We build grounds-care machines and sell them through dealers to councils, orchards and contractors. Their crews still walk steep banks behind mowers, and we want a remote-controlled crawler lawn mower that keeps them off the slope.

1. Cut 1000 mm wide in rough, knee-high grass.
2. Cutting height adjustable from 30 to 130 mm by remote control, without walking up to the machine.
3. Mow across 25 degree banks all day, and climb them in short pulls. At least 3.5 km/h on the level.
4. At most 1500 mm long, 1700 mm wide and 850 mm high in working trim, to suit our customers' trailers and low branches.
5. Weight 340 kg, ready to work.
6. Average ground pressure under 15 kPa on soft turf.
7. At least one hour of heavy mowing between stops, then back at work within ten minutes, with no mains nearby.
8. On-board electrics at 24 V, to match the chargers our dealers hold.
9. Blade tips no faster than 96.5 m/s, the limit we work to for mower safety. Thrown stones must be held back on all sides. A stop button on the machine, and any loss of radio signal, must stop the blades and the travel.
10. Works in rain, dust and wet clippings.
11. Dealers must be able to change blades and worn drive parts with ordinary hand tools and a hoist. Bearings must be trade-counter sizes.
12. 300 machines a year, at a middle price. It has to be affordable for a small contractor, but it is not a budget machine.

We are a steel fabricating and welding shop. There is no money for press dies or plastic moulds at this volume, and two fitters assemble each machine.

**Design reasoning**

**What a metre of rough bank asks**

I allow about 15 kW for a metre of rough cut, to be proved in grass. The weight target is 340 kg, but the pieces add up to about 386 kg, an estimate until the first machine is weighed. I use 386 kg for every load; a full tank adds 8 kg, or 2 %, and oil and leads are still to be weighed.

One sprocket turn moves 10 x 72 = 720 mm of track, an effective radius of 115 mm. With drag taken as 16 % of weight, each sprocket needs 386 x 9.81 x 0.1146 / 2 = 217 N m times (sin + 0.16 cos) of the slope. That gives 35 N m on the level and 123 N m up 25 degrees. Turning on the spot needs about 80 N m, also an estimate.

**Petrol for the blades, electricity for the tracks**

An all-battery machine loses on weight. An hour at 16 kW is 16 kWh, and two 12 V, 45 Ah lead batteries hold 1.08 kWh in 24.6 kg, so the pack would weigh about 360 kg. A 608 cc, 16 kW engine drives the blades by belt and turns a 28 V, 80 A alternator. The two batteries in series give 24 V and cover the peaks. The tracks then need only cables from the engine side, which can flex.

**The deck between the tracks**

A deck in front of the tracks would add its 1098 mm to 1229 mm of track, far over 1500 mm. So it hangs between them. The deck is 1052 mm wide, the body 1080 mm and the tracks' outer edges 1520 mm apart. The price is a 260 mm uncut strip along any wall.

A single 1000 mm rotor would pass within about 50 mm of the front flaps. Two 520 mm rotors, staggered 240 mm fore and aft, keep 140 mm from them. Their cuts overlap by 40 mm, yet the tip circles stay 17 mm apart. Side by side at the same overlap, they would collide.

**Blades under the speed limit**

At engine speed, 3600 rpm, the tips would reach 98 m/s. Pulleys of 132 and 140 mm bring the rotors to 3390 rpm and 92 m/s. Each rotor has its own SPA-section belt, good for 9 kW against 8 kW at an even split. The worst split is still to be measured.

The blades swing, so they give way to a stone. Each weighs about 0.26 kg and pulls 0.26 x 0.187 x 355² = 6.1 kN. I size for 6.5 kN, the pull when the engine runs at 3700 rpm without load. An 18 mm pilot on the blade bolt takes this into the 8 mm carrier at 6500 / (18 x 7.5) = 48 MPa. The blades are cranked by 12 mm, so their edges run below every bolt head. Each spindle runs in two sealed 6205 bearings, 52 mm apart.

**The engine rides on the deck**

With the engine on the body, belts only 268 mm between centres would have to follow 130 mm of deck travel. With the engine on a bent bed bolted to the deck, the belts never change length. It also sits low in an open bay, with its top at 639 mm when raised. The cost is that the lift carries about 130 kg.

**Four cranks, two actuators and a float**

Four cranks with tie bars carry the deck as a parallelogram. One actuator a side turns the front crank, whose arms are 80 and 208 mm. Its 50 mm stroke moves the deck 130 mm. Each side holds 65 x 9.81 x 208 / 80 = 1.7 kN, and this stays nearly constant over the stroke. The actuators give 3 kN and lock themselves.

The deck hangs in slots, so its skids can lift it up to 50 mm over a hump. Near the top of the lift the float is shorter: the deck meets the cross tubes after 14 mm in front and 8 mm behind, before it touches the gearboxes.

**Triangular tracks**

A sprocket at the rear idler's place would put its gearbox into the deck's rear corner. Raised to 345 mm, the gearbox clears the raised deck by 12 mm. Each 1000 W motor gives 3.2 N m, which becomes 90 N m through 30:1 at 94 %, with 180 N m at peak. The sprocket key bears 6000 / (55 x 3) = 36 MPa at the rated torque, and 73 at the peak.

A 300 mm track would make the machine 1760 mm wide. The 180 mm stock track on a 981 mm base gives 386 x 9.81 / (2 x 0.981 x 0.18) = 10.7 kPa. Idler axles slide 50 mm in slots, and M12 rods set the tension.

**Carrying the tracks outboard**

The side walls, carriers and track beams are 4 mm S355. If the machine rocks on two opposite corners, each takes 1.9 kN, 130 mm outside the wall. That is 246 N m. Corner gussets lead it to 40 x 30 x 2 cross tubes, at about 90 MPa at rest. Bumps and the welds' fatigue have yet to be worked out.

**Shapes for a welding shop**

Plates are cut by laser and bent, then welded and powder coated. This needs no press dies, only bend radii to suit standard tools, and a louvre tool on the turret punch for the rear panel. The hood is rolled to one radius so that it needs no pressing.

Wheels, sprockets, spindle housings and blade pulleys are sand castings. Patterns are cheap, and the shapes accept 2 degrees of draft and turned seats. Shafts, hubs and spacers are turned from bar. Engine, clutch, alternator, gear motors, actuators, tracks, lamps and radio are bought.

**Fuel and leads across a moving joint**

The tank holds 877 x 79 x 157 mm, or 10.9 litres. A sump below its middle keeps fuel over the outlet on a bank. Five leads run from the rear box to the deck in one hanging loop, clipped to the engine bed, with 45 mm to spare when the deck is down. A 6 mm bore hose feeds the engine's pump. Motor and lift leads leave through grommets at the ends of the tank.

**Building and servicing it**

The fitters complete the welded body with tank, electrics and batteries, then add cranks, wheels and drives. The deck is built separately with its engine and belts. The body is lowered over it and the hangers are pinned. Actuators, tracks, cutters and hood follow. The hood rests on four pegs while its ten screws go in.

For a belt change, four nuts free the guard, and a half-inch ratchet levers the jockey back for slack. The left belt runs above the right one on the clutch, so the right one must come off first. Blades come off from below. The hoist first sets the machine down on two steel trestles, as a hoist can let go. They stand across it, before and behind the cutters, and carry both tracks. Each is 1.6 m long and rated for 500 kg, more than the whole machine weighs, and the hoist stays hooked on, for which the body still needs lifting eyes. The handbook must say so, and the trestles belong on the dealers' tool list.

**Check against the brief**

- Cut: 1000 mm, met. Power in rough grass: missed on paper, as the alternator at full output leaves the blades less than 14 of the 15 kW allowed. If the test in grass confirms the 15 kW, the engine must be stronger. With this one the operator must slow the tracks when the engine loses speed, which costs pace in thick grass.
- Cutting height: 20 to 150 mm by remote control, but missed between those ends, where nothing keeps the deck level. With end switches alone the two actuators would come level only outside the 30 to 130 mm asked, so each has a potentiometer that reports its position. The control board can't yet read these or drive each actuator by itself. It needs an input and reversing relays for each side, and a program that holds back the side that runs ahead.
- Banks: a 25 degree climb needs 123 N m against 90 rated. The controllers give overload current only for seconds, so how long a pull may last is to be tested; if too short, motors and controllers must be larger. Continuous climbing ends near 15 degrees. Even with the centre of gravity as high as the body's top, the machine tips sideways only beyond atan(670 / 695) = 44 degrees. How steeply it may climb before it tips backwards isn't worked out yet, and must be. Grip and the engine's lubrication on a bank are to be tested, and the engine's maker must allow 25 degrees all day.
- Speed: 4.3 km/h, met for travel. Whether the mower can hold 3.5 km/h in thick grass is to be tested.
- Size: 1330 mm long at full track take-up, 1520 mm wide and 757 mm high over the aerial, within 1500, 1700 and 850 mm, met.
- Weight: about 394 kg with a full tank against 340 kg, missed. Losing 54 kg would take lighter steelwork throughout, with its strength worked out afresh: would 394 kg still suit you?
- Ground pressure: 10.7 kPa against 15, met where the whole band bears.
- Running time: at an assumed 7.6 litres an hour, 1.4 hours; to be tested. Refuelling needs no mains; whether it takes under ten minutes, cooling included, is to be timed. Across a 25 degree bank about the last 3 litres lie in the tank's low end, which leaves 7.9 / 7.6 = 1.0 hour, and the sump's half litre lasts at most four minutes between turns. Should the hour fall short, the tank must grow. Both drives at full rating draw 110 A against the alternator's 80 A, so long hard pulls drain the batteries.
- 24 V: two 12 V batteries in series, met.
- Tip speed: 92 m/s at 3600 rpm and 95 m/s at 3700, against 96.5, met. Above 3750 rpm the tips would pass the limit, so the engine is ordered with its governor sealed at no more than 3700 rpm without load, at some cost in power. Stone guarding is to be tested. The stop button and signal loss both drop the contactor, and apply the motor and blade brakes; also to be tested. Signal loss acts through one processor, whose performance level to ISO 13849-1 has to be worked out.
- Weather: to be tested. Coating is thinnest on a square laser-cut edge, so the edges of the large sheets are rounded with a hand sander before bending, which costs time on every machine.
- Service: partly met. Blades, sprockets and complete wheels come off with hand tools, a hoist and the two trestles, and belts and bearings are standard sizes. Renewing a wheel or spindle bearing needs a press or a puller, as the rings are tight on their seats. The spare parts list therefore needs complete wheels, and spindles in their housings, with the bearings fitted, at a higher price than bearings alone: can your dealers accept that? Reaching the belts with the deck in the body is to be tested.
- Tooling: met without press dies or plastic moulds. Volume: two fitters' hours for 300 machines aren't worked out. Price: not costed. Both must be settled before release.

One more weak spot is on the control board. Part of its ground copper hangs on a single tie, and the converter's ground pin joins the copper solidly, which makes it hard to solder. The new layout that the lift calls for has to give that copper a second tie, and join the pin by thin spokes.

The new board, lifting eyes and lighter steelwork aren't in the model that follows. It can't be released until the board has been laid out afresh and tried with the lift, the fitters' hours and the price are settled, and you have answered on the weight and the bearings.

design.py (build123d, millimetres) builds the pieces and their assembly, and ends with product, the parts list, where each made piece names the folder of its shop programs. Its other words: bodies: what moves as one, the first standing still; joins: how the copies of a body hold; joints: a tree, each at 0 in the pose drawn; stops: copies that meet at the end of a range; loops: pins that close a linkage; couples: gears, screws, belts and cables; springs: their two ends; cables: drawn only; order: each copy with the way it comes from, and how far; show: about six seconds of the product at work; yearly: how many are made in a year; spec: the ratings, loads, sizes and flows of such a product; drives: what moves each axis; tools: tool points with their payload. Part 1 of 4:

FILE: design.py
"""Radio-controlled crawler mower, 1000 mm cut, petrol-electric. The nose points to -y; the machine's right side is -x."""
import math

from build123d import *


RIGHT, LEFT = -1, 1
SIDES = (RIGHT, LEFT)
CLEAR = {4: 4.5, 5: 5.5, 6: 6.6, 8: 9, 10: 11, 12: 13}  # clearance holes
PITCH = {3: 0.5, 4: 0.7, 5: 0.8, 6: 1, 8: 1.25, 10: 1.5, 12: 1.75, 16: 2}
CLINCH_HOLE = {4: 5.4, 6: 8.7}
STANDOFF_HOLE = {3: 4.2, 5: 7.1}
LEAD_IN = 0.5  # chamfer on bores and shaft ends
PRESS = 0.02  # a bearing's seat is so much under its outer ring
DRAFT = 2  # degrees, on sand castings

# Body
HALF = 540  # half the width over the side walls
PLATE, PLATE_R = 4, 5  # structural plate, and its inside bend radius
SHEET, SHEET_R = 2, 2  # hood and box sheet
INNER = HALF - PLATE
NOSE, TAIL, TOP = -600, 615, 695
NOSE_LOW = 324
WALL_UNDERSIDE = [(NOSE, 315, 4), (-527, 302, 20), (-497, 277, 20), (-497, 200, 4), (400, 200, 4), (400, 260, 30), (470, 330, 30), (TAIL, 330, 4)]
WINDOWS = [  # corners (y, z, radius)
    [(430, 650, 14), (388, 650, 18), (328, 538, 10), (375, 492, 8), (430, 526, 10)],
    [(293, 645, 12), (190, 645, 24), (186, 608, 24), (234, 528, 8), (293, 544, 12)],
    [(92, 644, 12), (-97, 644, 20), (-97, 586, 16), (178, 476, 12), (207, 512, 12)],
    [(172, 432, 10), (-99, 492, 22), (-99, 390, 14), (172, 390, 10)],
    [(-298, 619, 8), (-298, 531, 68), (-221, 531, 8), (-221, 388, 14), (-505, 388, 4), (-520, 380, 8), (-552, 400, 10), (-552, 495, 10), (-430, 586, 600)],
]
TOW_HOLE, TOW_HOLE_D = (-503, 339), 16
FAN_AT, FAN_PITCH, FAN_SIZE, FAN_DEEP = (528, 536), 82.5, 92, 25  # standard 92 mm fan
GRILLE_SLOTS, GRILLE_IN, GRILLE_OUT = 16, 19, 46
RATING_AT, RATING_SIZE, RATING_PITCH, RATING_T = (525, 545), 110, 94, 1
SOCKET_AT = (535, 645)
BUTTON_HOLE = 22.3  # IEC 60947-5-1 panel hole
TUBE_W, TUBE_H, TUBE_WALL, TUBE_R = 40, 30, 2, 4
CLIP_Y, CLIP_PILOT = (260, -40), 3.8  # cable clips under the top rails
CLIP = (12, 2.3, 14, 12, 5.3)  # P-clip: bore, lined band, reach to the screw, width, screw hole
CROSS_TUBES = [(-478, 296), (392, 310), (585, 355)]  # the first two lie behind the corner gussets, and take the tracks' moment

# Hood
HOOD_R, HOOD_Y = 780, -110
HOOD_Z = TOP - HOOD_R
HOOD_FROM, HOOD_TO, HOOD_FLAT = 3, 37.5, 10  # the rolled part, in degrees from upright; the flat behind it
HOOD_HALF = INNER - 0.4  # it drops in freely, and its screws draw the walls to it
CHEEK_T, CHEEK_W = 6, 38
HOOD_SCREW_IN = 20
HOOD_SCREW_ANGLES, NOSE_SCREW_Z = (4.7, 19.5, 32.5), (491, 356)
PEG_D, PEG_L, NOSE_PEG_Z, PEG_ANGLE = 10, 12, 338, 11  # the hood lies on four pegs while its screws are out
HOOD_CLIP, HOOD_CLIP_WASHER = (6, 2.3, 17, 12, 5.3), (5.3, 10, 1)  # P-clips carry each lamp's lead along its cheek; ISO 7089 washer
HOOD_CLIP_IN, HOOD_CLIP_ANGLES, NOSE_CLIP_Z = 28, (15, 35), 450
VENTS = {  # corners (x, y) of the left vents
    "rear": [(449, -185), (242, -251), (226, -321), (394, -260)],
    "middle": [(331, -353), (207, -393), (195, -451), (296, -415)],
    "front": [(255, -496), (177, -522), (166, -564), (235, -542)],
}
MESH_T, MESH_LAP, MESH_HOLE, MESH_PITCH = 1, 9, 7.5, 9.5
LAMP_X, LAMP_Z, LAMP_W, LAMP_H, LAMP_DEEP, LAMP_STUDS = 267, 416, 172, 94, 22, 110
NOSE_HOLE_Z, NOSE_HOLE_D = 401, 14

# Tracks: 180 wide, 72 pitch, 38 links
TRACK_X, TRACK_W, TRACK_PITCH, LINKS = 670, 180, 72, 38
BAND, BAND_EDGE, LUG_H, GUIDE_H, GUIDE_GAP = 24, 11, 14, 26, 36
SPINE_W, SPINE_H = 30, 5  # the rib between the two rows of lugs
IDLER_R, ROAD_R = 86, 76
IDLER_Y, ROAD_Y = (-534, 447), (-200, 100)
IDLER_Z, ROAD_Z = LUG_H + BAND + IDLER_R, LUG_H + BAND + ROAD_R
SPROCKET_Y, SPROCKET_Z, SPROCKET_TURN = 268, 345, 80
TEETH, SPROCKET_R, TOOTH_H, SPROCKET_W = 10, 102, 19, 20
CORD = TEETH * TRACK_PITCH / (2 * math.pi) - SPROCKET_R  # from the running face to the pitch line
SPROCKET_RIM, SPROCKET_WEB, SPROCKET_HUB_D, SPROCKET_IN, SPROCKET_OUT = 13, 13, 56, 56, 14
KEY_W, KEY_H, KEY_SHAFT, KEY_HUB = 8, 7, 4, 3.3  # DIN 6885 keys and keyways
OUTPUT_D, KEY_L = 30, 63  # the key's flank bears 36 MPa at rated torque, and 73 at the peak

# Wheels, on sealed ISO 15 ball bearings with DIN 472 circlips
WHEEL_BEARING, WHEEL_CLIP = (20, 47, 14), (49.5, 1.85, 1.75)  # bore, outside, width; groove, its width, ring
WHEEL_SEAT = WHEEL_BEARING[1] - PRESS
WHEEL_W, WHEEL_RIM, WHEEL_WEB, WHEEL_HUB_D, WHEEL_HUB_L, WHEEL_LIP_D = 30, 12, 10, 68, 62, 41
SPACER_L, SPACER_D, SPACER_BORE, SPACER_EDGE = 22, 27, 20.2, 0.3
AXLE_L, AXLE_D = 3 * SPACER_L + 2 * WHEEL_BEARING[2], WHEEL_BEARING[0] - 0.01  # a push fit in the standing inner rings
AXLE_BORE, AXLE_BOLT_L = 12.3, 130
FORK_PLAY = 1  # a wheel set slides into its beam freely, and its bolt draws the flanges to it

# Track beams
BEAM_W, BEAM_TOP, BEAM_END_R = AXLE_L + FORK_PLAY + 2 * PLATE, 58, 46  # top: above the idler axles; the round ends stay below the bends
BEAM_BEND_R = 8  # inside, for the S355 plate of the beams and their carriers
BEAM_SLOT_W, ROAD_SLOT_L, IDLER_SLOT_L = 40, 100, 112
TAKE_IN, TAKE_OUT = 35, 15
CARRIER_Y, CARRIER_TOP, CARRIER_REACH = (-492, 400), 385, 644
SHELF = IDLER_Z + BEAM_TOP + PLATE
GUSSET_T, GUSSET_Y, GUSSET_H = 6, (-170, 150), 190
CORNER_GUSSET_Y = (-482, CROSS_TUBES[1][0])
TAB_T, TAB_W, TAB_REACH, TAB_H = 5, 40, 35, 34
ROD_L, ROD_OUT, LUG_FROM_AXLE, LUG_T, LUG_W = 180, 17, 122, 8, 34

# Track gear motors
MOTOR_OFFSET, MOTOR_LEAN = 104, 11  # the motor's axis from the sprocket's, and its lean to the front
GEARBOX_R, GEARBOX_L, BOSS_D, BOSS_L, GEARBOX_NOSE_D, GEARBOX_NOSE_L = 80, 48, 120, 34, 70, 72
GEARBOX_BOLT_R, GEARBOX_BOLT_ANGLES, GEARBOX_UNDER = 68, (0, 180, 220, 320), 62  # its flat underside stands 12 over the raised deck
STAGES, LAY_OFFSET = (6, 5), 62
MOTOR_D, MOTOR_L, SHIELD_L, COVER_L = 116, 60, 18, 9
SHOULDER_D, SHAFT_SHOULDER = 35, TRACK_X - SPROCKET_IN - INNER
SHAFT_END = SHAFT_SHOULDER + SPROCKET_IN + SPROCKET_OUT - 1
SHAFT_KEY = (SHAFT_SHOULDER + SHAFT_END) / 2
SPROCKET_WASHER = (13.5, 44, 4)  # DIN 440
END_WASHER, BLADE_WASHER = (13, 35, 5), (17, 45, 6)  # DIN 6340

# Deck lift
CRANK_X, CRANK_Y, CRANK_Z = 495, (-448, -58), 355
CRANK_T, CRANK_GAP, CRANK_UP, CRANK_ARM = 6, 42, 80, (208, 10)
CRANK_EYE, CRANK_EYE_D = (-45, 98), 22
CRANK_W = CRANK_GAP + 2 * CRANK_T
HUB_D, HUB_SPIGOT = 42, 36
BUSH = (20, 23, 16.5, 30, 1.5)  # ISO 3547 flanged bush: bore, outside, length, flange, wall
SLEEVE_COLLAR_D, SLEEVE_COLLAR_L, SLEEVE_L, SLEEVE_D, SLEEVE_BORE = 35, 12, 58, 19.95, 12.5
PIN_D, UPPER_PIN_L, LOWER_PIN_L, PIN_HOLE, PIN_THREAD_HOLE = 12, 55, 50, 12.3, 10.2  # ISO 7379 shoulder screws
TIE_T, TIE_W = 6, 32
ACTUATOR_TAIL, STROKE, EYE_W = (-190, 412), 50, 20
ACTUATOR_L = math.dist(ACTUATOR_TAIL, (CRANK_Y[0], CRANK_Z + CRANK_UP))
ACTUATOR_RISE = math.asin((CRANK_Z + CRANK_UP - ACTUATOR_TAIL[1]) / ACTUATOR_L)
POST_D, POST_L, POST_SPIGOT, POST_SOCKET = 36, INNER - CRANK_X - EYE_W // 2, 24, 10  # the tail pin's shoulder stands in the socket
PAD_T, PAD_Y, PAD_Z = 8, (-215, -125), (325, 455)  # spreads the post's moment into wall and carrier

# Deck, at its highest
DECK_T, DECK_BEND_R, DECK_HALF, DECK_Y, DECK_Z, DECK_LOW = 3, 3, 526, -40, 262, 149
DECK_R, DECK_REACH = 1400, 549  # radius of its ends, and their distance from its middle
DECK_FLAT = DECK_HALF - DECK_T - DECK_BEND_R
DECK_ANGLE = math.degrees(math.asin(DECK_FLAT / DECK_R))
DECK_CORNER = DECK_REACH - DECK_R + math.sqrt(DECK_R**2 - DECK_FLAT**2)
RIM_H, SKIRT_T, SKIRT_LOW = 42, 5, 134  # the flaps hang 140 or more from the blades, and the clippings leave through the rear ones
SKID_W, SKID_T, SKID_RAMP, SKID_RISE = 25, 4, 60, 20  # the soles lie 5 under the blades
SKIRT_BOLTS = [way * (135 * pair + step) for way in (-1, 1) for pair in range(4) for step in (-26, 26) if 135 * pair + step > 0] + [-515, 515]  # along the rim
FLAPS, FLAP_W, SLIT_W = 9, 120, 3
HANGER, HANGER_WALL, HANGER_OVER, FLOAT = 40, 3, 14, 50  # the deck rides up so far in the hangers' slots when its skids meet the ground
FLOAT_W = 19  # a slot widens downward, so that one end of the deck can rise alone
HANGER_PIN = CRANK_Z + CRANK_ARM[1] - DECK_Z
DECK_STOP_D, DECK_STOP_GAP = 36, 8  # near the top the float ends on the cross tubes: in front the deck meets one, behind its two stops do
DECK_STOP_H = CROSS_TUBES[1][1] - TUBE_W / 2 - DECK_STOP_GAP - DECK_Z
RIB_Y, RIB_L = (-255, -40, 175), 1030  # two flank each spindle

# Engine and belt drive
ENGINE_Y, ALTERNATOR_Y = DECK_Y, 288
SPINDLE_OFF = (240, -120)  # the left spindle from the crankshaft; the right one lies opposite, and their cuts overlap by 40
SPAN, DRIVE_TURN = math.hypot(*SPINDLE_OFF), math.degrees(math.atan2(SPINDLE_OFF[1], SPINDLE_OFF[0]))
BED_H, BED_HALF, BED_FOOT, BED_Y = 114, 150, 50, (-312, 350)
BED_Z = DECK_Z + BED_H
BED_GROMMET, BED_GROMMET_HOLE = (-112, 95), 20
BED_BOLT_X, BED_BOLT_Y = 180, (-292, 215, 325)
BELT_SLACK, BELT_TAKE_UP = 16, 10  # what the alternator slides, to put its belt on and to tension it
ARCH_Y, ARCH_H = (-200, 110), 84  # the left blade belt's way through the bed, from the crankshaft
GUARD_T, GUARD_H, GUARD_FOOT, GUARD_X, GUARD_Y, GUARD_STUD_X = 1.2, 91, 22, (BED_HALF + 0.5, 372), (-210, 272), (230, 350)  # the left guard, from the crankshaft
LOOM_CLIP_AT, LOOM_CLIP = (-99, 200), (22, 2.8, 21, 15, 6.4)
ENGINE_BOLTS, ENGINE_SHAFT_D, ENGINE_KEY_W, ENGINE_KEY_HUB = 90, 25.4, 6.35, 3  # four holes on the SAE 10 inch circle; 1 inch shaft
ALTERNATOR_EARS, ALTERNATOR_EAR_T, CARRIAGE_SLOT = 85, 16, 10.5  # the slots hold the bolts' square necks
BELT_W, BELT_H, BELT_ABOVE, GROOVE_DEEP, GROOVE_ANGLE, GROOVE_PITCH = 12.7, 9, 2.8, 13.8, 38, 15  # ISO 4183 section SPA
SMALL_GROOVE_ANGLE = 34  # the same section on the alternator drive, whose pulleys are under 118 at the pitch line
CLUTCH_PULLEY_D, BLADE_PULLEY_D, ENGINE_PULLEY_D, ALTERNATOR_PULLEY_D, JOCKEY_D = 132, 140, 100, 71, 80  # at the pitch line; a blade belt carries 9 kW
BLADE_BELT_Z, ALTERNATOR_BELT_Z = 300, 358  # a belt passes between the clutch and the deck
TWO_GROOVES = (-GROOVE_PITCH / 2, GROOVE_PITCH / 2)  # the right belt runs in the clutch's lower groove, the left in the upper
PULLEY_W = 20
PULLEY_L = PULLEY_W + GROOVE_PITCH  # a blade pulley's hub spans both belts; the right one is turned over
BLADE_PULLEY_RIM, BLADE_PULLEY_WEB, BLADE_PULLEY_HUB_D, PULLEY_NOSE_D, PULLEY_NOSE_L = 21, 8, 54, 46, 12
CLUTCH_D, CLUTCH_PIN_R, CLUTCH_PLAY = 140, 100, 1.5
CLUTCH_BOLT_D, CLUTCH_BOLT_PITCH, CLUTCH_BOLT_L = 11.11, 1.27, 31.75  # 7/16-20 UNF x 1 1/4
STOP_PIN_D, STOP_PIN_L, STOP_PIN_HOLE = 12, 45, 12.2

# Jockeys, one in each slack strand; along and across the line from crankshaft to spindle
JOCKEY_PIVOT, JOCKEY_ARM, JOCKEY_EAR = (325, 108), 200, (-145, 50)
JOCKEY_AT = (JOCKEY_PIVOT[0] - JOCKEY_ARM, JOCKEY_PIVOT[1])
ARM_W, ARM_BOSS_D, ARM_EAR_D, ARM_SQUARE, ARM_SQUARE_AT = 36, 56, 28, 13, 60  # the square takes a 1/2 inch ratchet
JOCKEY_BACK, JOCKEY_STOP = 10, 150  # levered back so many degrees, the belt has 28 of slack; the stop pin's place along the arm
JOCKEY_HUB, JOCKEY_W = (10.1, 18, 19), 16
SPRING_WIRE, SPRING_D, SPRING_TURNS, SPRING_SPAN = 4, 34, 27, 215  # it pulls 290 N, which keeps 210 N in the slack strand
SPRING_POST_D, SPRING_POST_L, SPRING_POST_SPIGOT, HOOK_Z, HOOK_GROOVE_D, HOOK_GROOVE_W = 12, 30, 8, 24, 8, 5

# Cutters: 3390 rpm, 92 m/s at the tips
CUT_R, BLADE_Z, BLADE_T, BLADE_W, BLADE_PIVOT, BLADE_BEVEL, BLADE_LAND = 260, 150, 4, 60, 140, 25, 1
BLADE_CRANK, BLADE_BENDS, BLADE_BEND_R, BLADE_EDGE_FROM = 12, (45, 75), 12, 80  # the edges run below every bolt head
BLADE_BOLT_HEAD, BLADE_BOLT_HEAD_H, BLADE_BOLT_FLATS, BLADE_BOLT_D, BLADE_BOLT_SHOULDER, BLADE_BOLT_L = 44, 5, 36, 25, 4.5, 42
BLADE_BOLT_THREAD, BLADE_BOLT_NECK, BLADE_BOLT_RELIEF = 16, 13, 4
BAR_T, BAR_W, BAR_END_W, BAR_HOLE = 8, 100, 60, 18
PILOT_D, PILOT_END = BAR_HOLE - 0.04, BLADE_BOLT_SHOULDER + BAR_T - 0.5  # a blade pulls 6.5 kN, which the pilot takes into the carrier
BAR_Z = BLADE_Z + BLADE_CRANK + BLADE_BOLT_SHOULDER
BLADE_HUB_D, BLADE_HUB_T, BLADE_HUB_BOSS, BLADE_HUB_SPIGOT, BLADE_HUB_SPIGOT_L, BLADE_HUB_PCD, BLADE_HUB_L = 98, 12, 48, 36, 4, 76, 30
BLADE_HUB_Z = BAR_Z + BAR_T - BLADE_HUB_SPIGOT_L
SHAFT_D, SPINDLE_KEY_L = 25, 25
SPINDLE_BEARING, SPINDLE_CLIP = (25, 52, 15), (55, 2.15, 2)
SPINDLE_SEAT = SPINDLE_BEARING[1] + 0.015  # H7: the outer rings find their places between lip and circlip
JOURNAL_D, SPINDLE_END_D = SPINDLE_BEARING[0] + 0.01, SHAFT_D - 0.02  # k5 under the bearings; hub and pulley slide on
COLLAR_D, COLLAR_L, SPINDLE_SPACER_L, SPINDLE_SPACER_D, SPINDLE_SPACER_BORE = 32, 8, 37, 32, 25.2
COLLAR_Z = BLADE_HUB_Z + BLADE_HUB_L
BEARING_Z = (COLLAR_Z + COLLAR_L, COLLAR_Z + COLLAR_L + SPINDLE_BEARING[2] + SPINDLE_SPACER_L)
CIRCLIP_Z, PULLEY_Z = BEARING_Z[1] + SPINDLE_BEARING[2], BLADE_BELT_Z - PULLEY_L / 2
PULLEY_SPACER_L = PULLEY_Z - CIRCLIP_Z
SPINDLE_LOW, SPINDLE_HIGH = 1 - BLADE_HUB_L, PULLEY_Z + PULLEY_L - 1 - COLLAR_Z  # its ends, from the collar's underside
SPINDLE_KEYS = (SPINDLE_LOW / 2, BLADE_BELT_Z - COLLAR_Z)
SPINDLE_THREAD, SPINDLE_DRILLED = 29, 36
HOUSING_D, HOUSING_FLANGE_D, HOUSING_FLANGE_T, HOUSING_PCD, HOUSING_LIP, HOUSING_LIP_D = 74, 136, 14, 110, 6, 45
HOUSING_Z = DECK_Z - DECK_T  # the flange's seat
HOUSING_SPIGOT_D, HOUSING_SPIGOT_L = 72, CIRCLIP_Z + 5 - HOUSING_Z

# Rear box
BOX_Y, BOX_FLOOR, BOX_LIP = 460, 375, 30
PANEL_SCREWS = [(x, z) for x in (-500, -170, 170, 500) for z in (BOX_FLOOR + 17, TOP - 17)]
GROMMETS, GROMMET_HOLE = [(-490, 560), (505, 612), (-495, 425)], 35  # right, left, and the deck's loom
SIDE_LEADS = {"motor": (0, 6.5, 14), "lamp": (4, -8.5, 6), "lift": (-4, -8.5, 6)}  # outward, up, diameter
LOOM_LEADS = {"starter": (90, 8), "alternator": (12, 8), "earth": (168, 8), "engine": (237, 6), "clutch": (303, 6)}  # angle in the bundle, diameter
LOOM_R, LOOM_SPREAD = 7, 9  # their radius in the bundle and in its grommet
LOUVRE, LOUVRE_X, LOUVRE_Z, LOUVRE_PITCH, LOUVRE_ROWS = (100, 12, 6), (230, 380), 460, 26, 7  # length, width, height
STOP_AT, KEY_AT, METER_AT, BUTTONS_AT = (-200, 620), (-300, 620), (-400, 620), [(-200, 540), (-300, 540), (-400, 540)]
ISOLATOR_AT, ISOLATOR_DEEP, ISOLATOR_STUDS = (-75, 635), 30, 28
AERIAL_AT, AERIAL_STUD = (-186, 585), (12, 1, 14)  # on top, behind the transmitter; diameter, pitch, length

# Electrics in the rear box
TRAY_T, TRAY_X, TRAY_Z, TRAY_OFF = 3, (-440, -30), (410, 660), 8
TRAY_Y = BOX_Y + TRAY_OFF + TRAY_T
TRAY_POSTS = [(x, z) for x in (-425, -45) for z in (421, 535)]
CONTROLLERS_AT, CONTROLLER_HOLES = [(-355, 478), (-190, 478)], 132
CONTROLLER, CONTROLLER_TERMINALS = (118, 95, 46), {"plus": (-45, 28), "minus": (-20, 28), "signal": (10, 28), "motor": (42, 28)}
CONTACTOR_AT, FUSE_AT, RECEIVER_AT, SMALL_HOLES = (-72, 485), (-75, 595), (-185, 640), 56
BUS_AT, BUS_HOLES, BUS_PITCH, STUD_H = [(-172, 595), (-172, 555)], 96, 16, 10  # fuse block, minus bar
BOARD_AT, BOARD_SIZE, BOARD_T, BOARD_OFF = (-335, 600), (190, 110), 1.6, 10
BOARD_HOLES = [(u, v) for u in (-90, 0, 90) for v in (-50, 50)]
POWER_ROW, SIGNAL_ROW = -40, 42  # the board's two rows of keyed sockets
PLUGS = {name: (u, POWER_ROW) for name, u in dict(supply=-78, charger=-62, key=-46, lift=-16, lamps=20, clutch=46, engine=72).items()}
PLUGS |= {name: (u, SIGNAL_ROW) for name, u in dict(contactor=-78, receiver=-64, left_drive=-48, stop=-32, buttons=-14, right_drive=20, meter=60, fan=76).items()}
BATTERY, BATTERY_X, BATTERY_Y = (224, 121, 175), (140, 364), 538  # 6-EVF-45 case
BATTERY_TRAY_H, BATTERY_PLAY = 28, 1  # the tray's flanges stand before and behind the cases' feet
BATTERY_Z = BOX_FLOOR + 2 * SHEET
POLE_X, POLE_Y, POLE_H = 90, -42, 8
STRAP_T, STRAP_R, STRAP_W, STRAP_FOOT, STRAP_BOLT, STRAP_TONGUE = 3, 3, 40, 34, 20, 30
CUSHION = (34, 20, 4)  # foam, 6 thick when free: it takes up the cases' 1 mm of scatter
END_CUSHION_H = 18  # the two at the ends bear low, beside the strap's bolts

# Fuel tank
TANK_T, TANK_HALF, TANK_DEEP, TANK_Z = 1.5, 440, 82, (420, 580)
TANK_EARS, EAR_R = [(30, 597), (-456, 470), (456, 470)], 13
FILLER_X, NECK_D, NECK_BORE, NECK_H, NECK_THREAD, NECK_PITCH = 375, 48, 40, 62, 16, 3
NECK_RELIEF, NECK_UNDERCUT = 6, 2
SUMP_L, SUMP_W, SUMP_H, SUMP_MOUTH = 200, 70, 70, (80, 40)  # it keeps 0.5 litres over the outlet on a 30 degree bank, and fills again at each turn
OUTLET_Y, OUTLET_D, OUTLET_L, OUTLET_PITCH = 432, 24, 14, 1.5
SEAL, TAP_STUB, TAP_DROP, TAP_BARB = (12.7, 18, 1.5), 13.5, 16, (14, 34)  # bonded seal M12, and the fuel tap
TANK_Y, SUMP_Z = BOX_Y - TANK_DEEP / 2, TANK_Z[0] - SUMP_H
CAP_VALVE_D, CAP_VALVE_L = 24, 22
KEY_EYE_Z, KEY_RING_R, KEY_RING_DROOP, SPARE_KEY_DROOP = 57, 11.5, 30, 52
TRANSMITTER_AT, TRANSMITTER_DEEP = (-186, 508), 46

UP, DOWN = (Align.CENTER, Align.CENTER, Align.MIN), (Align.CENTER, Align.CENTER, Align.MAX)


def polar(radius, degrees):
    return radius * math.cos(math.radians(degrees)), radius * math.sin(math.radians(degrees))


def outline(corners):
    """A polygon; a corner (u, v, radius) is rounded."""
    with BuildSketch() as flat:
        Polygon(*[c[:2] for c in corners], align=None)
        for u, v, *radius in corners:
            if radius and radius[0]:
                fillet(flat.vertices().sort_by_distance((u, v, 0))[0], radius[0])
    return flat.sketch


def bent(path, thick, radius):
    """The section of a bent sheet whose one face follows the path, with the metal on its left. A third number is that bend's own inside radius."""
    runs = [(Vector(*b[:2]) - Vector(*a[:2])).normalized() for a, b in zip(path, path[1:])]
    near, far = [], []
    for k, (u, v, *own) in enumerate(path):
        before, after = runs[max(k - 1, 0)], runs[min(k, len(runs) - 1)]
        across = Vector(-before.Y - after.Y, before.X + after.X) * thick / (1 + before.dot(after))
        turn, inside = before.cross(after).Z, own[0] if own else radius
        radii = (0, 0) if abs(turn) < 1e-6 else (inside + thick, inside) if turn > 0 else (inside, inside + thick)
        near.append((u, v, radii[0]))
        far.append((u + across.X, v + across.Y, radii[1]))
    return outline(near + far[::-1])


def loop(circles):
    """The line of a belt round circles (u, v, radius), given anticlockwise."""
    pairs = list(zip(circles, circles[1:] + circles[:1]))
    normals = [math.degrees(math.atan2(b[1] - a[1], b[0] - a[0]) - math.acos((a[2] - b[2]) / math.dist(a[:2], b[:2]))) for a, b in pairs]
    on = lambda circle, angle: Vector(*circle[:2]) + Vector(*polar(circle[2], angle))
    edges = []
    for k, (a, b) in enumerate(pairs):
        wrap = (normals[k] - normals[k - 1]) % 360
        edges += [Edge.make_three_point_arc(on(a, normals[k - 1]), on(a, normals[k] - wrap / 2), on(a, normals[k])), Edge.make_line(on(a, normals[k]), on(b, normals[k]))]
    return Wire(edges)


def hull(circles):
    return Face(loop(circles))


def turned(profile):
    """A half section (radius, z, corner radius) revolved about z."""
    with BuildPart() as part:
        with BuildSketch(Plane.XZ):
            add(outline(profile))
        revolve(axis=Axis.Z)
    return part.part


def bush_profile(bore, outside, length, edge=LEAD_IN):
    a, b = bore / 2, outside / 2
    return [(a + edge, 0), (b - edge, 0), (b, edge), (b, length - edge), (b - edge, length), (a + edge, length), (a, length - edge), (a, edge)]


def holes(spots, diameter):
    """Cuts round holes in the open sketch."""
    with Locations(*spots):
        Circle(diameter / 2, mode=Mode.SUBTRACT)


def circles(spots, diameter):
    with Locations(*spots):
        Circle(diameter / 2)


def square(middle, pitch):
    return [(middle[0] + a * pitch / 2, middle[1] + b * pitch / 2) for a in (-1, 1) for b in (-1, 1)]


def at(point, z=(0, 0, 1), x=None):
    return Location(Plane(origin=point, z_dir=z, x_dir=x or ((0, 1, 0) if abs(z[0]) > 0.99 else (1, 0, 0))))


def facing(y):
    """An upright plane across the machine at y, with sketch coordinates (x, z); it looks to the front."""
    return Plane.XZ.offset(-y)


def tapped(depth, drilled, thread):
    """Half section of a blind tapped hole from its drill point to its mouth at z = 0, running to -z."""
    core = (thread - PITCH[thread]) / 2
    return [(0, -drilled - 0.6 * core), (core, -drilled), (core, -depth), (thread / 2, -depth), (thread / 2, 0)]


# ---------------------------------------------------------------- body

def on_hood(radius, angle):
    """(y, z) at that radius from the hood's axis, so many degrees forward of upright."""
    up, forward = polar(radius, angle)
    return HOOD_Y - forward, HOOD_Z + up


def hood_corners(start, depth=0):
    """Where the hood's tangents meet each other and the nose, depth under its skin."""
    radius = HOOD_R - depth
    y, z = on_hood(radius, HOOD_TO)
    crown = on_hood(radius / math.cos(math.radians(HOOD_TO - start) / 2), (start + HOOD_TO) / 2)
    return crown, (NOSE + depth, z - (y - NOSE - depth) * math.tan(math.radians(HOOD_TO)))


HOOD_SCREWS = [on_hood(HOOD_R - HOOD_SCREW_IN, a) for a in HOOD_SCREW_ANGLES] + [(NOSE + HOOD_SCREW_IN, z) for z in NOSE_SCREW_Z]
HOOD_PEGS = [(NOSE + HOOD_SCREW_IN, NOSE_PEG_Z), on_hood(HOOD_R - CHEEK_W, PEG_ANGLE)]
HOOD_CLIP_HOLES = [on_hood(HOOD_R - HOOD_CLIP_IN, a) for a in HOOD_CLIP_ANGLES] + [(NOSE + HOOD_CLIP_IN, NOSE_CLIP_Z)]
HOOD_BACK = Vector(*on_hood(HOOD_R, HOOD_FROM)) + Vector(*polar(HOOD_FLAT, HOOD_FROM))
RAIL_L = BOX_Y - math.ceil(HOOD_BACK.X + 1)


def on_gearbox(radius, angle):
    y, z = polar(radius, angle + MOTOR_LEAN)
    return SPROCKET_Y + y, SPROCKET_Z + z


def drive_holes():
    """What passes through both the side wall and the beam carrier."""
    holes([(y, CRANK_Z) for y in CRANK_Y], CLEAR[12])
    holes([(SPROCKET_Y, SPROCKET_Z)], GEARBOX_NOSE_D + 0.6)
    holes([on_gearbox(GEARBOX_BOLT_R, a) for a in GEARBOX_BOLT_ANGLES], CLEAR[10])


def side_wall(side):
    crown, nose = hood_corners(0)
    with BuildPart() as wall:
        with BuildSketch(Plane.YZ):
            add(outline(WALL_UNDERSIDE + [(TAIL, TOP, 2), (*crown, HOOD_R), (*nose, SHEET + SHEET_R)]))
            for window in WINDOWS:
                add(outline(window), mode=Mode.SUBTRACT)
            holes(HOOD_SCREWS, CLEAR[6])
            holes([TOW_HOLE], TOW_HOLE_D)
            holes([on_gearbox(MOTOR_OFFSET, 90)], BOSS_D + 2)
            drive_holes()
            if side == RIGHT:  # fan grille
                holes(square(FAN_AT, FAN_PITCH), CLEAR[4])
                slot = hull([(GRILLE_IN + 2, 0, 2), (GRILLE_OUT - 5, 0, 5)])
                with Locations(FAN_AT), PolarLocations(0, GRILLE_SLOTS):
                    add(slot, mode=Mode.SUBTRACT)
            else:  # rating plate and charging socket
                holes(square(RATING_AT, RATING_PITCH), 4.2)
                holes([SOCKET_AT], BUTTON_HOLE)
        extrude(amount=PLATE)
    return wall.part


def make_right_wall():
    return side_wall(RIGHT)


def make_left_wall():
    return side_wall(LEFT)


def box_tube(wide, high, wall, length):
    with BuildPart() as tube:
        with BuildSketch():
            RectangleRounded(wide, high, TUBE_R)
            RectangleRounded(wide - 2 * wall, high - 2 * wall, TUBE_R - wall, mode=Mode.SUBTRACT)
        extrude(amount=length)
    return tube.part


CLIP_HOLES = [y - BOX_Y + RAIL_L for y in CLIP_Y]


def vented_tube(length, stations):
    with BuildPart() as tube:
        add(box_tube(TUBE_W, TUBE_H, TUBE_WALL, length))
        with Locations(*[at((0, -TUBE_H / 2, z), (0, 1, 0)) for z in stations]):
            Cylinder(CLIP_PILOT / 2, TUBE_WALL, align=UP, mode=Mode.SUBTRACT)  # lets the air out in welding, and in a rail takes a clip's screw
    return tube.part


def make_cross_tube():
    return vented_tube(2 * INNER, [INNER])


def make_top_rail():
    return vented_tube(RAIL_L, CLIP_HOLES)


def make_actuator_post():
    """Tapped M10 below its socket"""
    r, spigot, socket, floor, e = POST_D / 2, POST_SPIGOT / 2, PIN_D / 2, POST_L - POST_SOCKET, LEAD_IN
    return turned([(5, 0), (spigot - e, 0), (spigot, e), (spigot, PAD_T), (r, PAD_T), (r, POST_L - e), (r - e, POST_L), (socket + e, POST_L), (socket, POST_L - e), (socket, floor), (5, floor)])


def make_actuator_pad():
    with BuildPart() as pad:
        with BuildSketch(Plane.YZ):
            with Locations((sum(PAD_Y) / 2, sum(PAD_Z) / 2)):
                RectangleRounded(PAD_Y[1] - PAD_Y[0], PAD_Z[1] - PAD_Z[0], 10)
            holes([ACTUATOR_TAIL], POST_SPIGOT + 0.3)
        extrude(amount=PAD_T / 2, both=True)
    return pad.part


def make_rating_plate():
    with BuildPart() as plate:
        with BuildSketch():
            RectangleRounded(RATING_SIZE, RATING_SIZE, 4)
            holes(square((0, 0), RATING_PITCH), 4.2)
        extrude(amount=RATING_T)
    return plate.part


# ---------------------------------------------------------------- hood

def vent(name, side):
    """A vent's plane, which touches the hood, and its corners there."""
    angles = [math.asin((HOOD_Y - y) / HOOD_R) for x, y in VENTS[name]]
    middle = (min(angles) + max(angles)) / 2
    plane = Plane(origin=(0, *on_hood(HOOD_R, math.degrees(middle))), x_dir=(1, 0, 0), z_dir=(0, -math.sin(middle), math.cos(middle)))
    return plane, [(side * x, HOOD_R * math.sin(middle - a)) for (x, y), a in zip(VENTS[name], angles)]


def make_hood():
    crown, nose = hood_corners(HOOD_FROM)
    with BuildPart() as hood:
        with BuildSketch(Plane.YZ):
            add(bent([(HOOD_BACK.X, HOOD_BACK.Y), (*crown, HOOD_R - SHEET), nose, (NOSE, NOSE_LOW)], SHEET, SHEET_R))
        extrude(amount=HOOD_HALF, both=True)
        for name in VENTS:
            for side in SIDES:
                plane, corners = vent(name, side)
                with BuildSketch(plane):
                    add(outline([(*c, 1) for c in corners]))
                extrude(amount=10, both=True, mode=Mode.SUBTRACT)
        with BuildSketch(facing(NOSE)):
            with Locations((0, NOSE_HOLE_Z)):
                Circle(NOSE_HOLE_D / 2)
            with Locations(*[(side * LAMP_X, LAMP_Z) for side in SIDES]):
                Circle(5.5)  # the lamp's lead
                with GridLocations(LAMP_STUDS, 0, 2, 1):
                    Circle(CLEAR[6] / 2)
        extrude(amount=-SHEET, mode=Mode.SUBTRACT)
    return hood.part


def make_hood_cheek():
    """A rib inside each edge of the hood, tapped M6 for its screws and M5 for the clips"""
    start, low = HOOD_FROM + 0.3, NOSE_LOW + 12
    crown, nose = hood_corners(start, SHEET)
    inner_crown, inner_nose = hood_corners(start, CHEEK_W)
    ends = [Vector(*on_hood(HOOD_R - depth, start)) + Vector(*polar(8, start)) for depth in (SHEET, CHEEK_W)]
    with BuildPart() as cheek:
        with BuildSketch(Plane.YZ):
            add(outline([(ends[0].X, ends[0].Y), (*crown, HOOD_R - SHEET), (*nose, 8), (NOSE + SHEET, low), (NOSE + CHEEK_W, low, 4), inner_nose, (*inner_crown, HOOD_R - CHEEK_W - 20), (ends[1].X, ends[1].Y, 4)]))
            holes(HOOD_SCREWS, 6)
            holes(HOOD_CLIP_HOLES, 5)
            for (y, z), play in zip(HOOD_PEGS, (0.2, 3)):  # the front notch places the hood; the rear one only carries it
                half, top = PEG_D / 2 + play, z + PEG_D / 2
                add(outline([(y - half - 8, z - 12), (y + half + 8, z - 12), (y + half, z), (y + half, top, 3), (y - half, top, 3), (y - half, z)]), mode=Mode.SUBTRACT)
        extrude(amount=CHEEK_T)
    return cheek.part


def plain_pin(d, length):
    with BuildPart() as pin:
        Cylinder(d / 2, length, align=UP)
    return pin.part


def make_hood_peg():
    """Welded to the wall from below, clear of the cheek."""
    return plain_pin(PEG_D, PEG_L)


def vent_mesh(name, side):
    """Perforated sheet, rolled to lie behind a vent."""
    plane, corners = vent(name, side)
    opening = outline(corners)
    (u0, u1), (v0, v1) = [(min(c[k] for c in corners), max(c[k] for c in corners)) for k in (0, 1)]
    rise = MESH_PITCH * math.sin(math.radians(60))
    grid = [((u0 + u1) / 2 + side * (i + j % 2 / 2) * MESH_PITCH, (v0 + v1) / 2 + j * rise) for i in range(-14, 15) for j in range(-9, 10)]
    with BuildPart() as mesh:
        with BuildSketch(plane):
            add(opening)
            offset(amount=MESH_LAP)
            holes([spot for spot in grid if opening.face().is_inside(spot)], MESH_HOLE)
        extrude(amount=-12)
        with BuildSketch(Plane.YZ):
            with Locations((HOOD_Y, HOOD_Z)):
                Circle(HOOD_R - SHEET)
                Circle(HOOD_R - SHEET - MESH_T, mode=Mode.SUBTRACT)
        extrude(amount=INNER, both=True, mode=Mode.INTERSECT)
    return mesh.part


def make_right_rear_mesh():
    return vent_mesh("rear", RIGHT)


def make_right_middle_mesh():
    return vent_mesh("middle", RIGHT)


def make_right_front_mesh():
    return vent_mesh("front", RIGHT)


def make_left_rear_mesh():
    return vent_mesh("rear", LEFT)


def make_left_middle_mesh():
    return vent_mesh("middle", LEFT)


def make_left_front_mesh():
    return vent_mesh("front", LEFT)


def make_lamp_housing():
    with BuildPart() as lamp:
        with BuildSketch():
            RectangleRounded(LAMP_W, LAMP_H, 30)
        extrude(amount=LAMP_DEEP)
        fillet(lamp.edges().group_by(Axis.Z)[-1], 3)
        with GridLocations(LAMP_STUDS, 0, 2, 1):
            Cylinder(3, 14, align=DOWN)
        Cylinder(5, 10, align=DOWN)  # the lead's sleeve
    return lamp.part


def make_lamp_ring():
    with BuildPart() as ring:
        with BuildSketch(Plane.XY.offset(LAMP_DEEP)):
            RectangleRounded(LAMP_W - 12, LAMP_H - 12, 25)
            with Locations((0, -5)):
                RectangleRounded(LAMP_W - 50, LAMP_H - 36, 10, mode=Mode.SUBTRACT)
            with Locations((0, -LAMP_H / 2)):
                Rectangle(LAMP_W - 80, 40, mode=Mode.SUBTRACT)  # the amber guide is open below
        extrude(amount=6)
    return ring.part


def make_lamp_lens():
    with BuildPart() as lens:
        with BuildSketch(Plane.XY.offset(LAMP_DEEP)):
            with Locations((0, -5)):
                RectangleRounded(LAMP_W - 51, LAMP_H - 37, 10)
        extrude(amount=3)
        with Locations(*[at((0, v, LAMP_DEEP + 3), (1, 0, 0)) for v in (-22, -5, 12)]):  # three rows of LEDs
            Cylinder(2.8, LAMP_W - 62)
    return lens.part


# ---------------------------------------------------------------- running gear

def beam_carrier(side):
    """The angle that ties a track beam to its side wall."""
    path = [(side * CARRIER_REACH, SHELF - PLATE), (side * HALF, SHELF - PLATE), (side * HALF, CARRIER_TOP)]
    with BuildPart() as carrier:
        with BuildSketch(facing(CARRIER_Y[1])):
            add(bent(path[::-side], PLATE, BEAM_BEND_R))
        extrude(amount=CARRIER_Y[1] - CARRIER_Y[0])
        with BuildSketch(Plane.YZ):
            add(outline([(CARRIER_Y[0], 0), (CARRIER_Y[1], 0), (CARRIER_Y[1], CARRIER_TOP, 20), (CARRIER_Y[0], CARRIER_TOP, 6)]))
            drive_holes()
        extrude(amount=side * CARRIER_REACH, mode=Mode.INTERSECT)
    return carrier.part


def make_right_carrier():
    return beam_carrier(RIGHT)


def make_left_carrier():
    return beam_carrier(LEFT)


def make_track_beam():
    """A channel, open below; the wheels stand up through its back."""
    front, rear = IDLER_Y
    with BuildPart() as beam:
        with BuildSketch(facing(rear + BEAM_END_R)):
            add(bent([(BEAM_W / 2, -BEAM_END_R), (BEAM_W / 2, BEAM_TOP), (-BEAM_W / 2, BEAM_TOP), (-BEAM_W / 2, -BEAM_END_R)], PLATE, BEAM_BEND_R))
        extrude(amount=rear - front + 2 * BEAM_END_R)
        with BuildSketch(Plane.YZ):
            with Locations(((front + rear) / 2, 0)):
                SlotCenterToCenter(rear - front, 2 * BEAM_END_R)
                Rectangle(rear - front, BEAM_TOP, align=(Align.CENTER, Align.MIN))
            holes([(y, ROAD_Z - IDLER_Z) for y in ROAD_Y], CLEAR[12])
            with Locations((front + (TAKE_IN - TAKE_OUT) / 2, 0), (rear - (TAKE_IN - TAKE_OUT) / 2, 0)):
                SlotCenterToCenter(TAKE_IN + TAKE_OUT, CLEAR[12], mode=Mode.SUBTRACT)
        extrude(amount=BEAM_W, both=True, mode=Mode.INTERSECT)
        with BuildSketch(Plane.XY.offset(BEAM_TOP)):
            with Locations(*[(0, y) for y in ROAD_Y]):
                RectangleRounded(BEAM_SLOT_W, ROAD_SLOT_L, 5)
            with Locations(*[(0, y) for y in IDLER_Y]):
                RectangleRounded(BEAM_SLOT_W, 2 * IDLER_SLOT_L, 5)
        extrude(amount=-PLATE, mode=Mode.SUBTRACT)
    return beam.part


def gusset(toe, waist):
    with BuildPart() as plate:
        with BuildSketch():
            add(outline([(8, 0), (toe, 0), (toe, 8), (*waist, 30), (waist[0], GUSSET_H - 12, 4), (12, GUSSET_H, 4), (0, GUSSET_H), (0, 8)]))
        extrude(amount=GUSSET_T / 2, both=True)
    return plate.part


def make_gusset():
    return gusset(92, (24, 110))


def make_corner_gusset():
    """Its low toe reaches the beam's inner flange, under the track."""
    return gusset(80, (26, 38))


def make_tension_tab():
    """Lies under an idler's axle bolt; the tension rod is welded to its upright."""
    with BuildPart() as tab:
        with BuildSketch(Plane.XZ):
            add(bent([(-TAB_W / 2, 0), (TAB_REACH, 0), (TAB_REACH, TAB_H)], TAB_T, TAB_T))
        extrude(amount=TAB_W / 2, both=True)
        fillet(tab.edges().filter_by(Axis.Z).group_by(Axis.X)[0], 12)
        Hole(CLEAR[12] / 2)
    return tab.part


def make_tension_lug():
    with BuildPart() as lug:
        with BuildSketch(Plane.YZ):
            add(outline([(-LUG_W / 2, 0), (LUG_W / 2, 0), (LUG_W / 2, ROD_OUT + LUG_W / 2, 14), (-LUG_W / 2, ROD_OUT + LUG_W / 2, 14)]))
            holes([(0, ROD_OUT)], CLEAR[12])
        extrude(amount=LUG_T / 2, both=True)
    return lug.part


def slope(rise):
    return rise * math.tan(math.radians(DRAFT))


def wheel_half(radius, hub_end):
    """A cast wheel's face from the hub's end to the rim's corner."""
    hub, inside, web, rim = WHEEL_HUB_D / 2, radius - WHEEL_RIM, WHEEL_WEB / 2, WHEEL_W / 2
    return [(hub - slope(hub_end - web), hub_end, 0), (hub, web, 5), (inside, web, 4), (inside + slope(rim - web), rim, 2)]


def wheel(radius):
    end, rim, seat, lip, e = WHEEL_HUB_L / 2, WHEEL_W / 2, WHEEL_SEAT / 2, WHEEL_LIP_D / 2, LEAD_IN
    stop, (groove, wide, _) = SPACER_L / 2 + WHEEL_BEARING[2], WHEEL_CLIP
    face = wheel_half(radius, end) + [(radius - 1, rim, 0), (radius, rim - 1, 0)]
    bore = [(lip, -end), (lip, -stop), (seat, -stop), (seat, stop), (groove / 2, stop), (groove / 2, stop + wide), (seat, stop + wide), (seat, end - e), (seat + e, end)]
    return turned(bore + face + [(r, -z, f) for r, z, f in face[::-1]])


def make_idler():
    return wheel(IDLER_R)


def make_road_wheel():
    return wheel(ROAD_R)


def make_axle():
    """A sleeve on its through bolt."""
    bore, r, end, e = AXLE_BORE / 2, AXLE_D / 2, AXLE_L / 2, LEAD_IN
    half = [(bore, end), (r - e, end), (r, end - e)]
    return turned(half + [(a, -z) for a, z in half[::-1]])


def make_wheel_spacer():
    return turned(bush_profile(SPACER_BORE, SPACER_D, SPACER_L))


def keyway(length, bore=SHAFT_D, wide=KEY_W, deep=KEY_HUB):
    """Cuts a hub's keyway toward +x in the open part."""
    Box(bore / 2 + deep, wide, length, align=(Align.MIN, Align.CENTER, Align.CENTER), mode=Mode.SUBTRACT)


def sprocket_casting(hub_in, hub_out):
    """The sprocket without its bore, parted on its middle plane."""
    half, web, hub, inside = SPROCKET_W / 2, SPROCKET_WEB / 2, SPROCKET_HUB_D / 2, SPROCKET_R - SPROCKET_RIM
    with BuildSketch() as toothed:
        Circle(SPROCKET_R)
        with PolarLocations(0, TEETH):
            add(outline([(SPROCKET_R - 6, -15), (SPROCKET_R + TOOTH_H, -7, 4), (SPROCKET_R + TOOTH_H, 7, 4), (SPROCKET_R - 6, 15)]))
        fillet([v for v in toothed.vertices() if abs(Vector(v).length - SPROCKET_R) < 0.01], 4)
    with BuildSketch() as window:
        Circle(inside - 7)
        Circle(hub + 13, mode=Mode.SUBTRACT)
        add(outline([(0, 0), polar(2 * SPROCKET_R, -37), polar(2 * SPROCKET_R, 37)]), mode=Mode.INTERSECT)
        fillet(window.vertices(), 15)
    with BuildPart() as opening:
        extrude(window.sketch, amount=half, taper=-DRAFT)
        mirror(about=Plane.XY)
    with BuildPart() as sprocket:
        extrude(toothed.sketch, amount=half, taper=DRAFT)
        mirror(about=Plane.XY)
        for way, end in ((1, hub_out), (-1, hub_in)):
            add(turned([(0, way * web), (inside - 1, way * web, 3), (inside + 2, way * (half + 2)), (0, way * (half + 2))]), mode=Mode.SUBTRACT)
            add(turned([(0, 0), (hub + 6, 0), (hub + 6, way * web), (hub, way * web, 4), (hub - slope(end - web), way * end), (0, way * end)]))
        with PolarLocations(0, 3, start_angle=-15):
            add(opening.part, mode=Mode.SUBTRACT)
    return sprocket.part


def make_sprocket():
    r, e = OUTPUT_D / 2, LEAD_IN
    with BuildPart() as sprocket:
        add(sprocket_casting(SPROCKET_IN, SPROCKET_OUT))
        add(turned([(0, -SPROCKET_IN), (r + e, -SPROCKET_IN), (r, e - SPROCKET_IN), (r, SPROCKET_OUT), (0, SPROCKET_OUT)]), mode=Mode.SUBTRACT)
        keyway(2 * SPROCKET_IN, OUTPUT_D)
    return sprocket.part


def track_line(depth):
    """The track's line, depth outside the face on which the wheels run; (y, z) as (u, v)."""
    return loop([(IDLER_Y[1], IDLER_Z, IDLER_R + depth), (SPROCKET_Y, SPROCKET_Z, SPROCKET_R + depth), (IDLER_Y[0], IDLER_Z, IDLER_R + depth)])


def track_stations(phase):
    """A place at each link on the running face: x along the track, z outward. A sprocket tooth lies at phase 0."""
    line = track_line(CORD)
    start = line.param_at_point(Vector(SPROCKET_Y, SPROCKET_Z) + Vector(*polar(SPROCKET_R + CORD, SPROCKET_TURN)))
    places = []
    for link in range(LINKS):
        u = (start + (link + phase) / LINKS) % 1
        along = line.tangent_at(u)
        out = Vector(along.Y, -along.X)
        places.append(Location(Plane(origin=line.position_at(u) - out * CORD, x_dir=along, z_dir=out)))
    return places

def make_track():
    edge, gap, spine = TRACK_W / 2, GUIDE_GAP / 2, SPINE_W / 2
    section = [(44, 0), (edge, BAND - BAND_EDGE), (edge, BAND), (spine, BAND), (spine - 2, BAND + SPINE_H)]
    tread = [(15, 18), (9, 40), (21, 46), (21, 60), (10, 66), (12, 88)]
    with BuildPart() as lug:
        with BuildSketch(Plane.XY.offset(BAND - 3)):
            add(outline(tread + [(-u, v) for u, v in tread[::-1]]))
        extrude(amount=LUG_H + 4, taper=9)
    with BuildPart() as guides:
        for side in SIDES:
            with BuildSketch(Plane.XY.offset(3)), Locations((0, side * (gap + 11))):
                Rectangle(34, 22)
            with BuildSketch(Plane.XY.offset(-GUIDE_H)), Locations((0, side * (gap + 8))):
                Rectangle(18, 11)
            loft()
    with BuildPart() as track:
        with BuildSketch(Plane(origin=(0, LUG_H + BAND, 0), x_dir=(0, 0, 1), z_dir=(1, 0, 0))):
            Polygon(*section, *[(-u, v) for u, v in section[::-1]], align=None)
        sweep(path=track_line(0))
        with Locations(*track_stations(0.25), *[place * Rot(0, 0, 180) for place in track_stations(0.75)]):  # two staggered rows
            add(lug.part)
        extrude(Face(track_line(BAND + LUG_H)), amount=TRACK_W, both=True, mode=Mode.INTERSECT)
        with Locations(*track_stations(0.5)):
            add(guides.part)
        with Locations(*track_stations(0)):  # pockets for the sprocket's teeth
            Box(34, SPROCKET_W + 4, 2 * (TOOTH_H + 1), mode=Mode.SUBTRACT)
    return track.part


# ---------------------------------------------------------------- gear motor: z points out of the machine from the wall's inner face, y toward the motor

BATH = (-GEARBOX_L + 7, -7)  # the oil bath, and the step between its two stages
BATH_STEP, RUN = BATH[0] + 13, 0.2


def make_gearbox():
    """Its gears are drawn at their pitch circles"""
    with BuildPart() as case:
        extrude(hull([(0, 0, GEARBOX_R), (0, MOTOR_OFFSET, BOSS_D / 2 + 2)]), amount=-GEARBOX_L)
        extrude(Pos(0, 0, -20) * hull([(0, 6, GEARBOX_R + 4), (0, MOTOR_OFFSET - 6, BOSS_D / 2 + 6)]), amount=-8)  # the joint of its halves
        split(bisect_by=Plane.XZ.offset(GEARBOX_UNDER), keep=Keep.BOTTOM)
        Cylinder(GEARBOX_NOSE_D / 2, GEARBOX_NOSE_L, align=UP)  # output bearings and lip seal
        extrude(Pos(0, 0, BATH[1]) * hull([(0, 0, 56), (0, LAY_OFFSET + 12, 48)]), amount=BATH[0] - BATH[1], mode=Mode.SUBTRACT)
        for y, radius, low, high in ((0, 15.05, BATH[0] - 4, BATH[0]), (0, SHOULDER_D / 2 + 0.05, BATH[1], GEARBOX_NOSE_L), (LAY_OFFSET, 7.05, BATH[0] - 4, BATH[1] + 4), (MOTOR_OFFSET, 6.05, -GEARBOX_L, 0)):
            with Locations((0, y, low)):
                Cylinder(radius, high - low, align=UP, mode=Mode.SUBTRACT)
        with Locations(*[polar(GEARBOX_BOLT_R, a) for a in GEARBOX_BOLT_ANGLES]):
            Cylinder(5, 26, align=DOWN, mode=Mode.SUBTRACT)
    return case.part


def shaft_keyway(radius, z, length, wide=KEY_W, deep=KEY_SHAFT):
    """Cuts a shaft's keyway on its +x side in the open part."""
    with BuildPart() as slot:
        with BuildSketch(Plane.YZ.offset(radius - deep)), Locations((0, z)):
            SlotOverall(length, wide, rotation=90)
        extrude(amount=deep)
    add(slot.part, mode=Mode.SUBTRACT)


def make_output_shaft():
    r, gear, low, high = OUTPUT_D / 2, LAY_OFFSET * STAGES[1] / (STAGES[1] + 1) - RUN, BATH[0] - 4 + RUN, BATH[1] - RUN
    with BuildPart() as shaft:
        add(turned([(0, low), (15, low), (15, BATH_STEP + 1), (gear, BATH_STEP + 1), (gear, high), (SHOULDER_D / 2, high), (SHOULDER_D / 2, SHAFT_SHOULDER), (r, SHAFT_SHOULDER),
                    (r, SHAFT_END - LEAD_IN), (r - LEAD_IN, SHAFT_END), (6, SHAFT_END), (6, SHAFT_END - 30), (0, SHAFT_END - 30)]))
        shaft_keyway(r, SHAFT_KEY, KEY_L)
    return shaft.part


def make_lay_shaft():
    pinion, gear = LAY_OFFSET / (STAGES[1] + 1) - RUN, (MOTOR_OFFSET - LAY_OFFSET) * STAGES[0] / (STAGES[0] + 1) - RUN
    low, high = BATH[0] + RUN, BATH[1] - RUN
    return turned([(0, low - 4), (7, low - 4), (7, low), (gear, low), (gear, BATH_STEP), (pinion, BATH_STEP), (pinion, high), (7, high), (7, high + 4), (0, high + 4)])


MOTOR_TAIL = -GEARBOX_L - MOTOR_L
STACK = (MOTOR_TAIL + 3, -GEARBOX_L - 12)  # the ends of the magnets and of the stator's iron
BRAKE_DISC, BRAKE_END = (8, 14), BOSS_L - COVER_L
GLAND_Z, GLAND_H = MOTOR_TAIL - SHIELD_L / 2, 10


def make_motor_rotor():
    """Magnet rotor, pinion and brake disc on one shaft."""
    end, (back, front), (near, far) = MOTOR_TAIL - SHIELD_L + 4 + RUN, STACK, BRAKE_DISC
    return turned([(0, end), (6, end), (6, back), (32, back), (32, front), (6, front), (6, near), (42, near), (42, far), (0, far)])


def make_motor_stator():
    r, wall = MOTOR_D / 2, -GEARBOX_L - 3
    return turned([(6.05, -GEARBOX_L), (r, -GEARBOX_L), (r, MOTOR_TAIL), (52, MOTOR_TAIL), (52, STACK[0]), (32.6, STACK[0]), (32.6, STACK[1]), (52, STACK[1]), (52, wall), (6.05, wall)])


def make_motor_shield():
    """The motor's tail, with its bearing and the Hall sensors."""
    r, end = MOTOR_D / 2, MOTOR_TAIL - SHIELD_L
    with BuildPart() as shield:
        add(turned([(52, MOTOR_TAIL), (r, MOTOR_TAIL), (r, end, 3), (0, end), (0, end + 4), (6.05, end + 4), (6.05, end + 12), (18, end + 12), (18, end + 6), (52, end + 6)]))
        with Locations(at((0, r - 3, GLAND_Z), (0, 1, 0))):
            Cylinder(8.5, GLAND_H + 3, align=UP)  # cable gland
    return shield.part


def make_motor_brake():
    """A spring brake on the pinion shaft's outer end; it stands out through the side wall."""
    r, (near, far) = BOSS_D / 2, BRAKE_DISC
    return turned([(6.05, 0), (r, 0), (r, BRAKE_END), (0, BRAKE_END), (0, far + 0.3), (46, far + 0.3), (46, near - 0.3), (6.05, near - 0.3)])


def make_brake_cover():
    r = BOSS_D / 2
    return turned([(0, BRAKE_END), (r, BRAKE_END), (r, BOSS_L, 3), (r - 9, BOSS_L), (r - 12, BOSS_L - 4), (0, BOSS_L - 4)])


# ---------------------------------------------------------------- deck lift

def crank_plate(pin_hole):
    with BuildPart() as plate:
        with BuildSketch() as flat:
            add(hull([(0, 0, 30), (*CRANK_ARM, 16)]))
            add(hull([(0, 0, 30), (0, CRANK_UP, 19), (*CRANK_EYE, 30)]))
            fillet(flat.vertices().sort_by_distance((27, 30, 0))[0], 15)
            holes([(0, 0)], HUB_SPIGOT + 0.3)
            holes([CRANK_ARM, (0, CRANK_UP)], pin_hole)
            holes([CRANK_EYE], CRANK_EYE_D)
        extrude(amount=CRANK_T / 2, both=True)
    return plate.part


def make_inner_crank_plate():
    return crank_plate(PIN_HOLE)


def make_outer_crank_plate():
    """Each pin's shoulder seats on it, over a welded nut."""
    return crank_plate(PIN_THREAD_HOLE)


def make_crank_hub():
    bore, spigot, end, e = BUSH[1] / 2, HUB_SPIGOT / 2, CRANK_W / 2, LEAD_IN
    half = [(bore, end - e), (bore + e, end), (spigot - e, end), (spigot, end - e), (spigot, CRANK_GAP / 2), (HUB_D / 2, CRANK_GAP / 2)]
    return turned(half + [(r, -z) for r, z in half[::-1]])


def make_pivot_sleeve():
    """Clamped to the wall by the pivot bolt, with its collar on z = 0."""
    bore, collar, r, end, e = SLEEVE_BORE / 2, SLEEVE_COLLAR_D / 2, SLEEVE_D / 2, SLEEVE_COLLAR_L + SLEEVE_L, LEAD_IN
    return turned([(bore, 0), (collar - e, 0), (collar, e), (collar, SLEEVE_COLLAR_L), (r, SLEEVE_COLLAR_L), (r, end - e), (r - e, end), (bore, end)])


def make_tie_bar():
    span = CRANK_Y[1] - CRANK_Y[0]
    with BuildPart() as bar:
        with BuildSketch():
            SlotCenterToCenter(span, TIE_W)
            holes([(-span / 2, 0), (span / 2, 0)], PIN_HOLE)
        extrude(amount=TIE_T / 2, both=True)
    return bar.part


ACTUATOR_TUBE, ACTUATOR_MOTOR, ACTUATOR_MOTOR_L = ACTUATOR_L - STROKE - 15, 54, 86


def make_actuator_case():
    """The tail pin is the origin, and the rod runs along x."""
    with BuildPart() as case:
        with BuildSketch():
            Circle(14)
            Rectangle(24, 28, align=(Align.MIN, Align.CENTER))
            holes([(0, 0)], PIN_D + 0.1)
        extrude(amount=EYE_W / 2 - 0.2, both=True)
        with BuildSketch(Plane.YZ.offset(22)):  # gear housing
            add(hull([(-6, 13, 7), (-6, -13, 7), (ACTUATOR_MOTOR, 0, 29)]))
            RectangleRounded(38, 38, 7)
        extrude(amount=36)
        with BuildSketch(Plane.YZ.offset(58)):  # screw tube
            RectangleRounded(34, 34, 6)
            with GridLocations(28, 28, 2, 2):
                Circle(5)
        extrude(amount=ACTUATOR_TUBE - 72)
        with BuildSketch(Plane.YZ.offset(ACTUATOR_TUBE - 14)):  # wiper cap
            RectangleRounded(39, 39, 6)
        extrude(amount=14)
        with Locations(at((58, ACTUATOR_MOTOR, 0), (1, 0, 0))):
            Cylinder(28, ACTUATOR_MOTOR_L, align=UP)
        with Locations(at((28, 0, 0), (1, 0, 0))):
            Cylinder(10.1, ACTUATOR_TUBE, align=UP, mode=Mode.SUBTRACT)
    return case.part


def make_actuator_cap():
    with BuildPart() as cap:
        with Locations(at((58 + ACTUATOR_MOTOR_L, ACTUATOR_MOTOR, 0), (1, 0, 0))):
            add(turned([(0, 0), (28, 0), (28, 8, 2), (0, 8)]))
    return cap.part


def make_actuator_rod():
    with BuildPart() as rod:
        with Locations(at((28 + STROKE, 0, 0), (1, 0, 0))):
            Cylinder(10, ACTUATOR_L - 28 - STROKE, align=UP)
        with Locations((ACTUATOR_L, 0, 0)):
            Cylinder(13, EYE_W + 0.4)
            Hole(PIN_D / 2 + 0.05)
    return rod.part
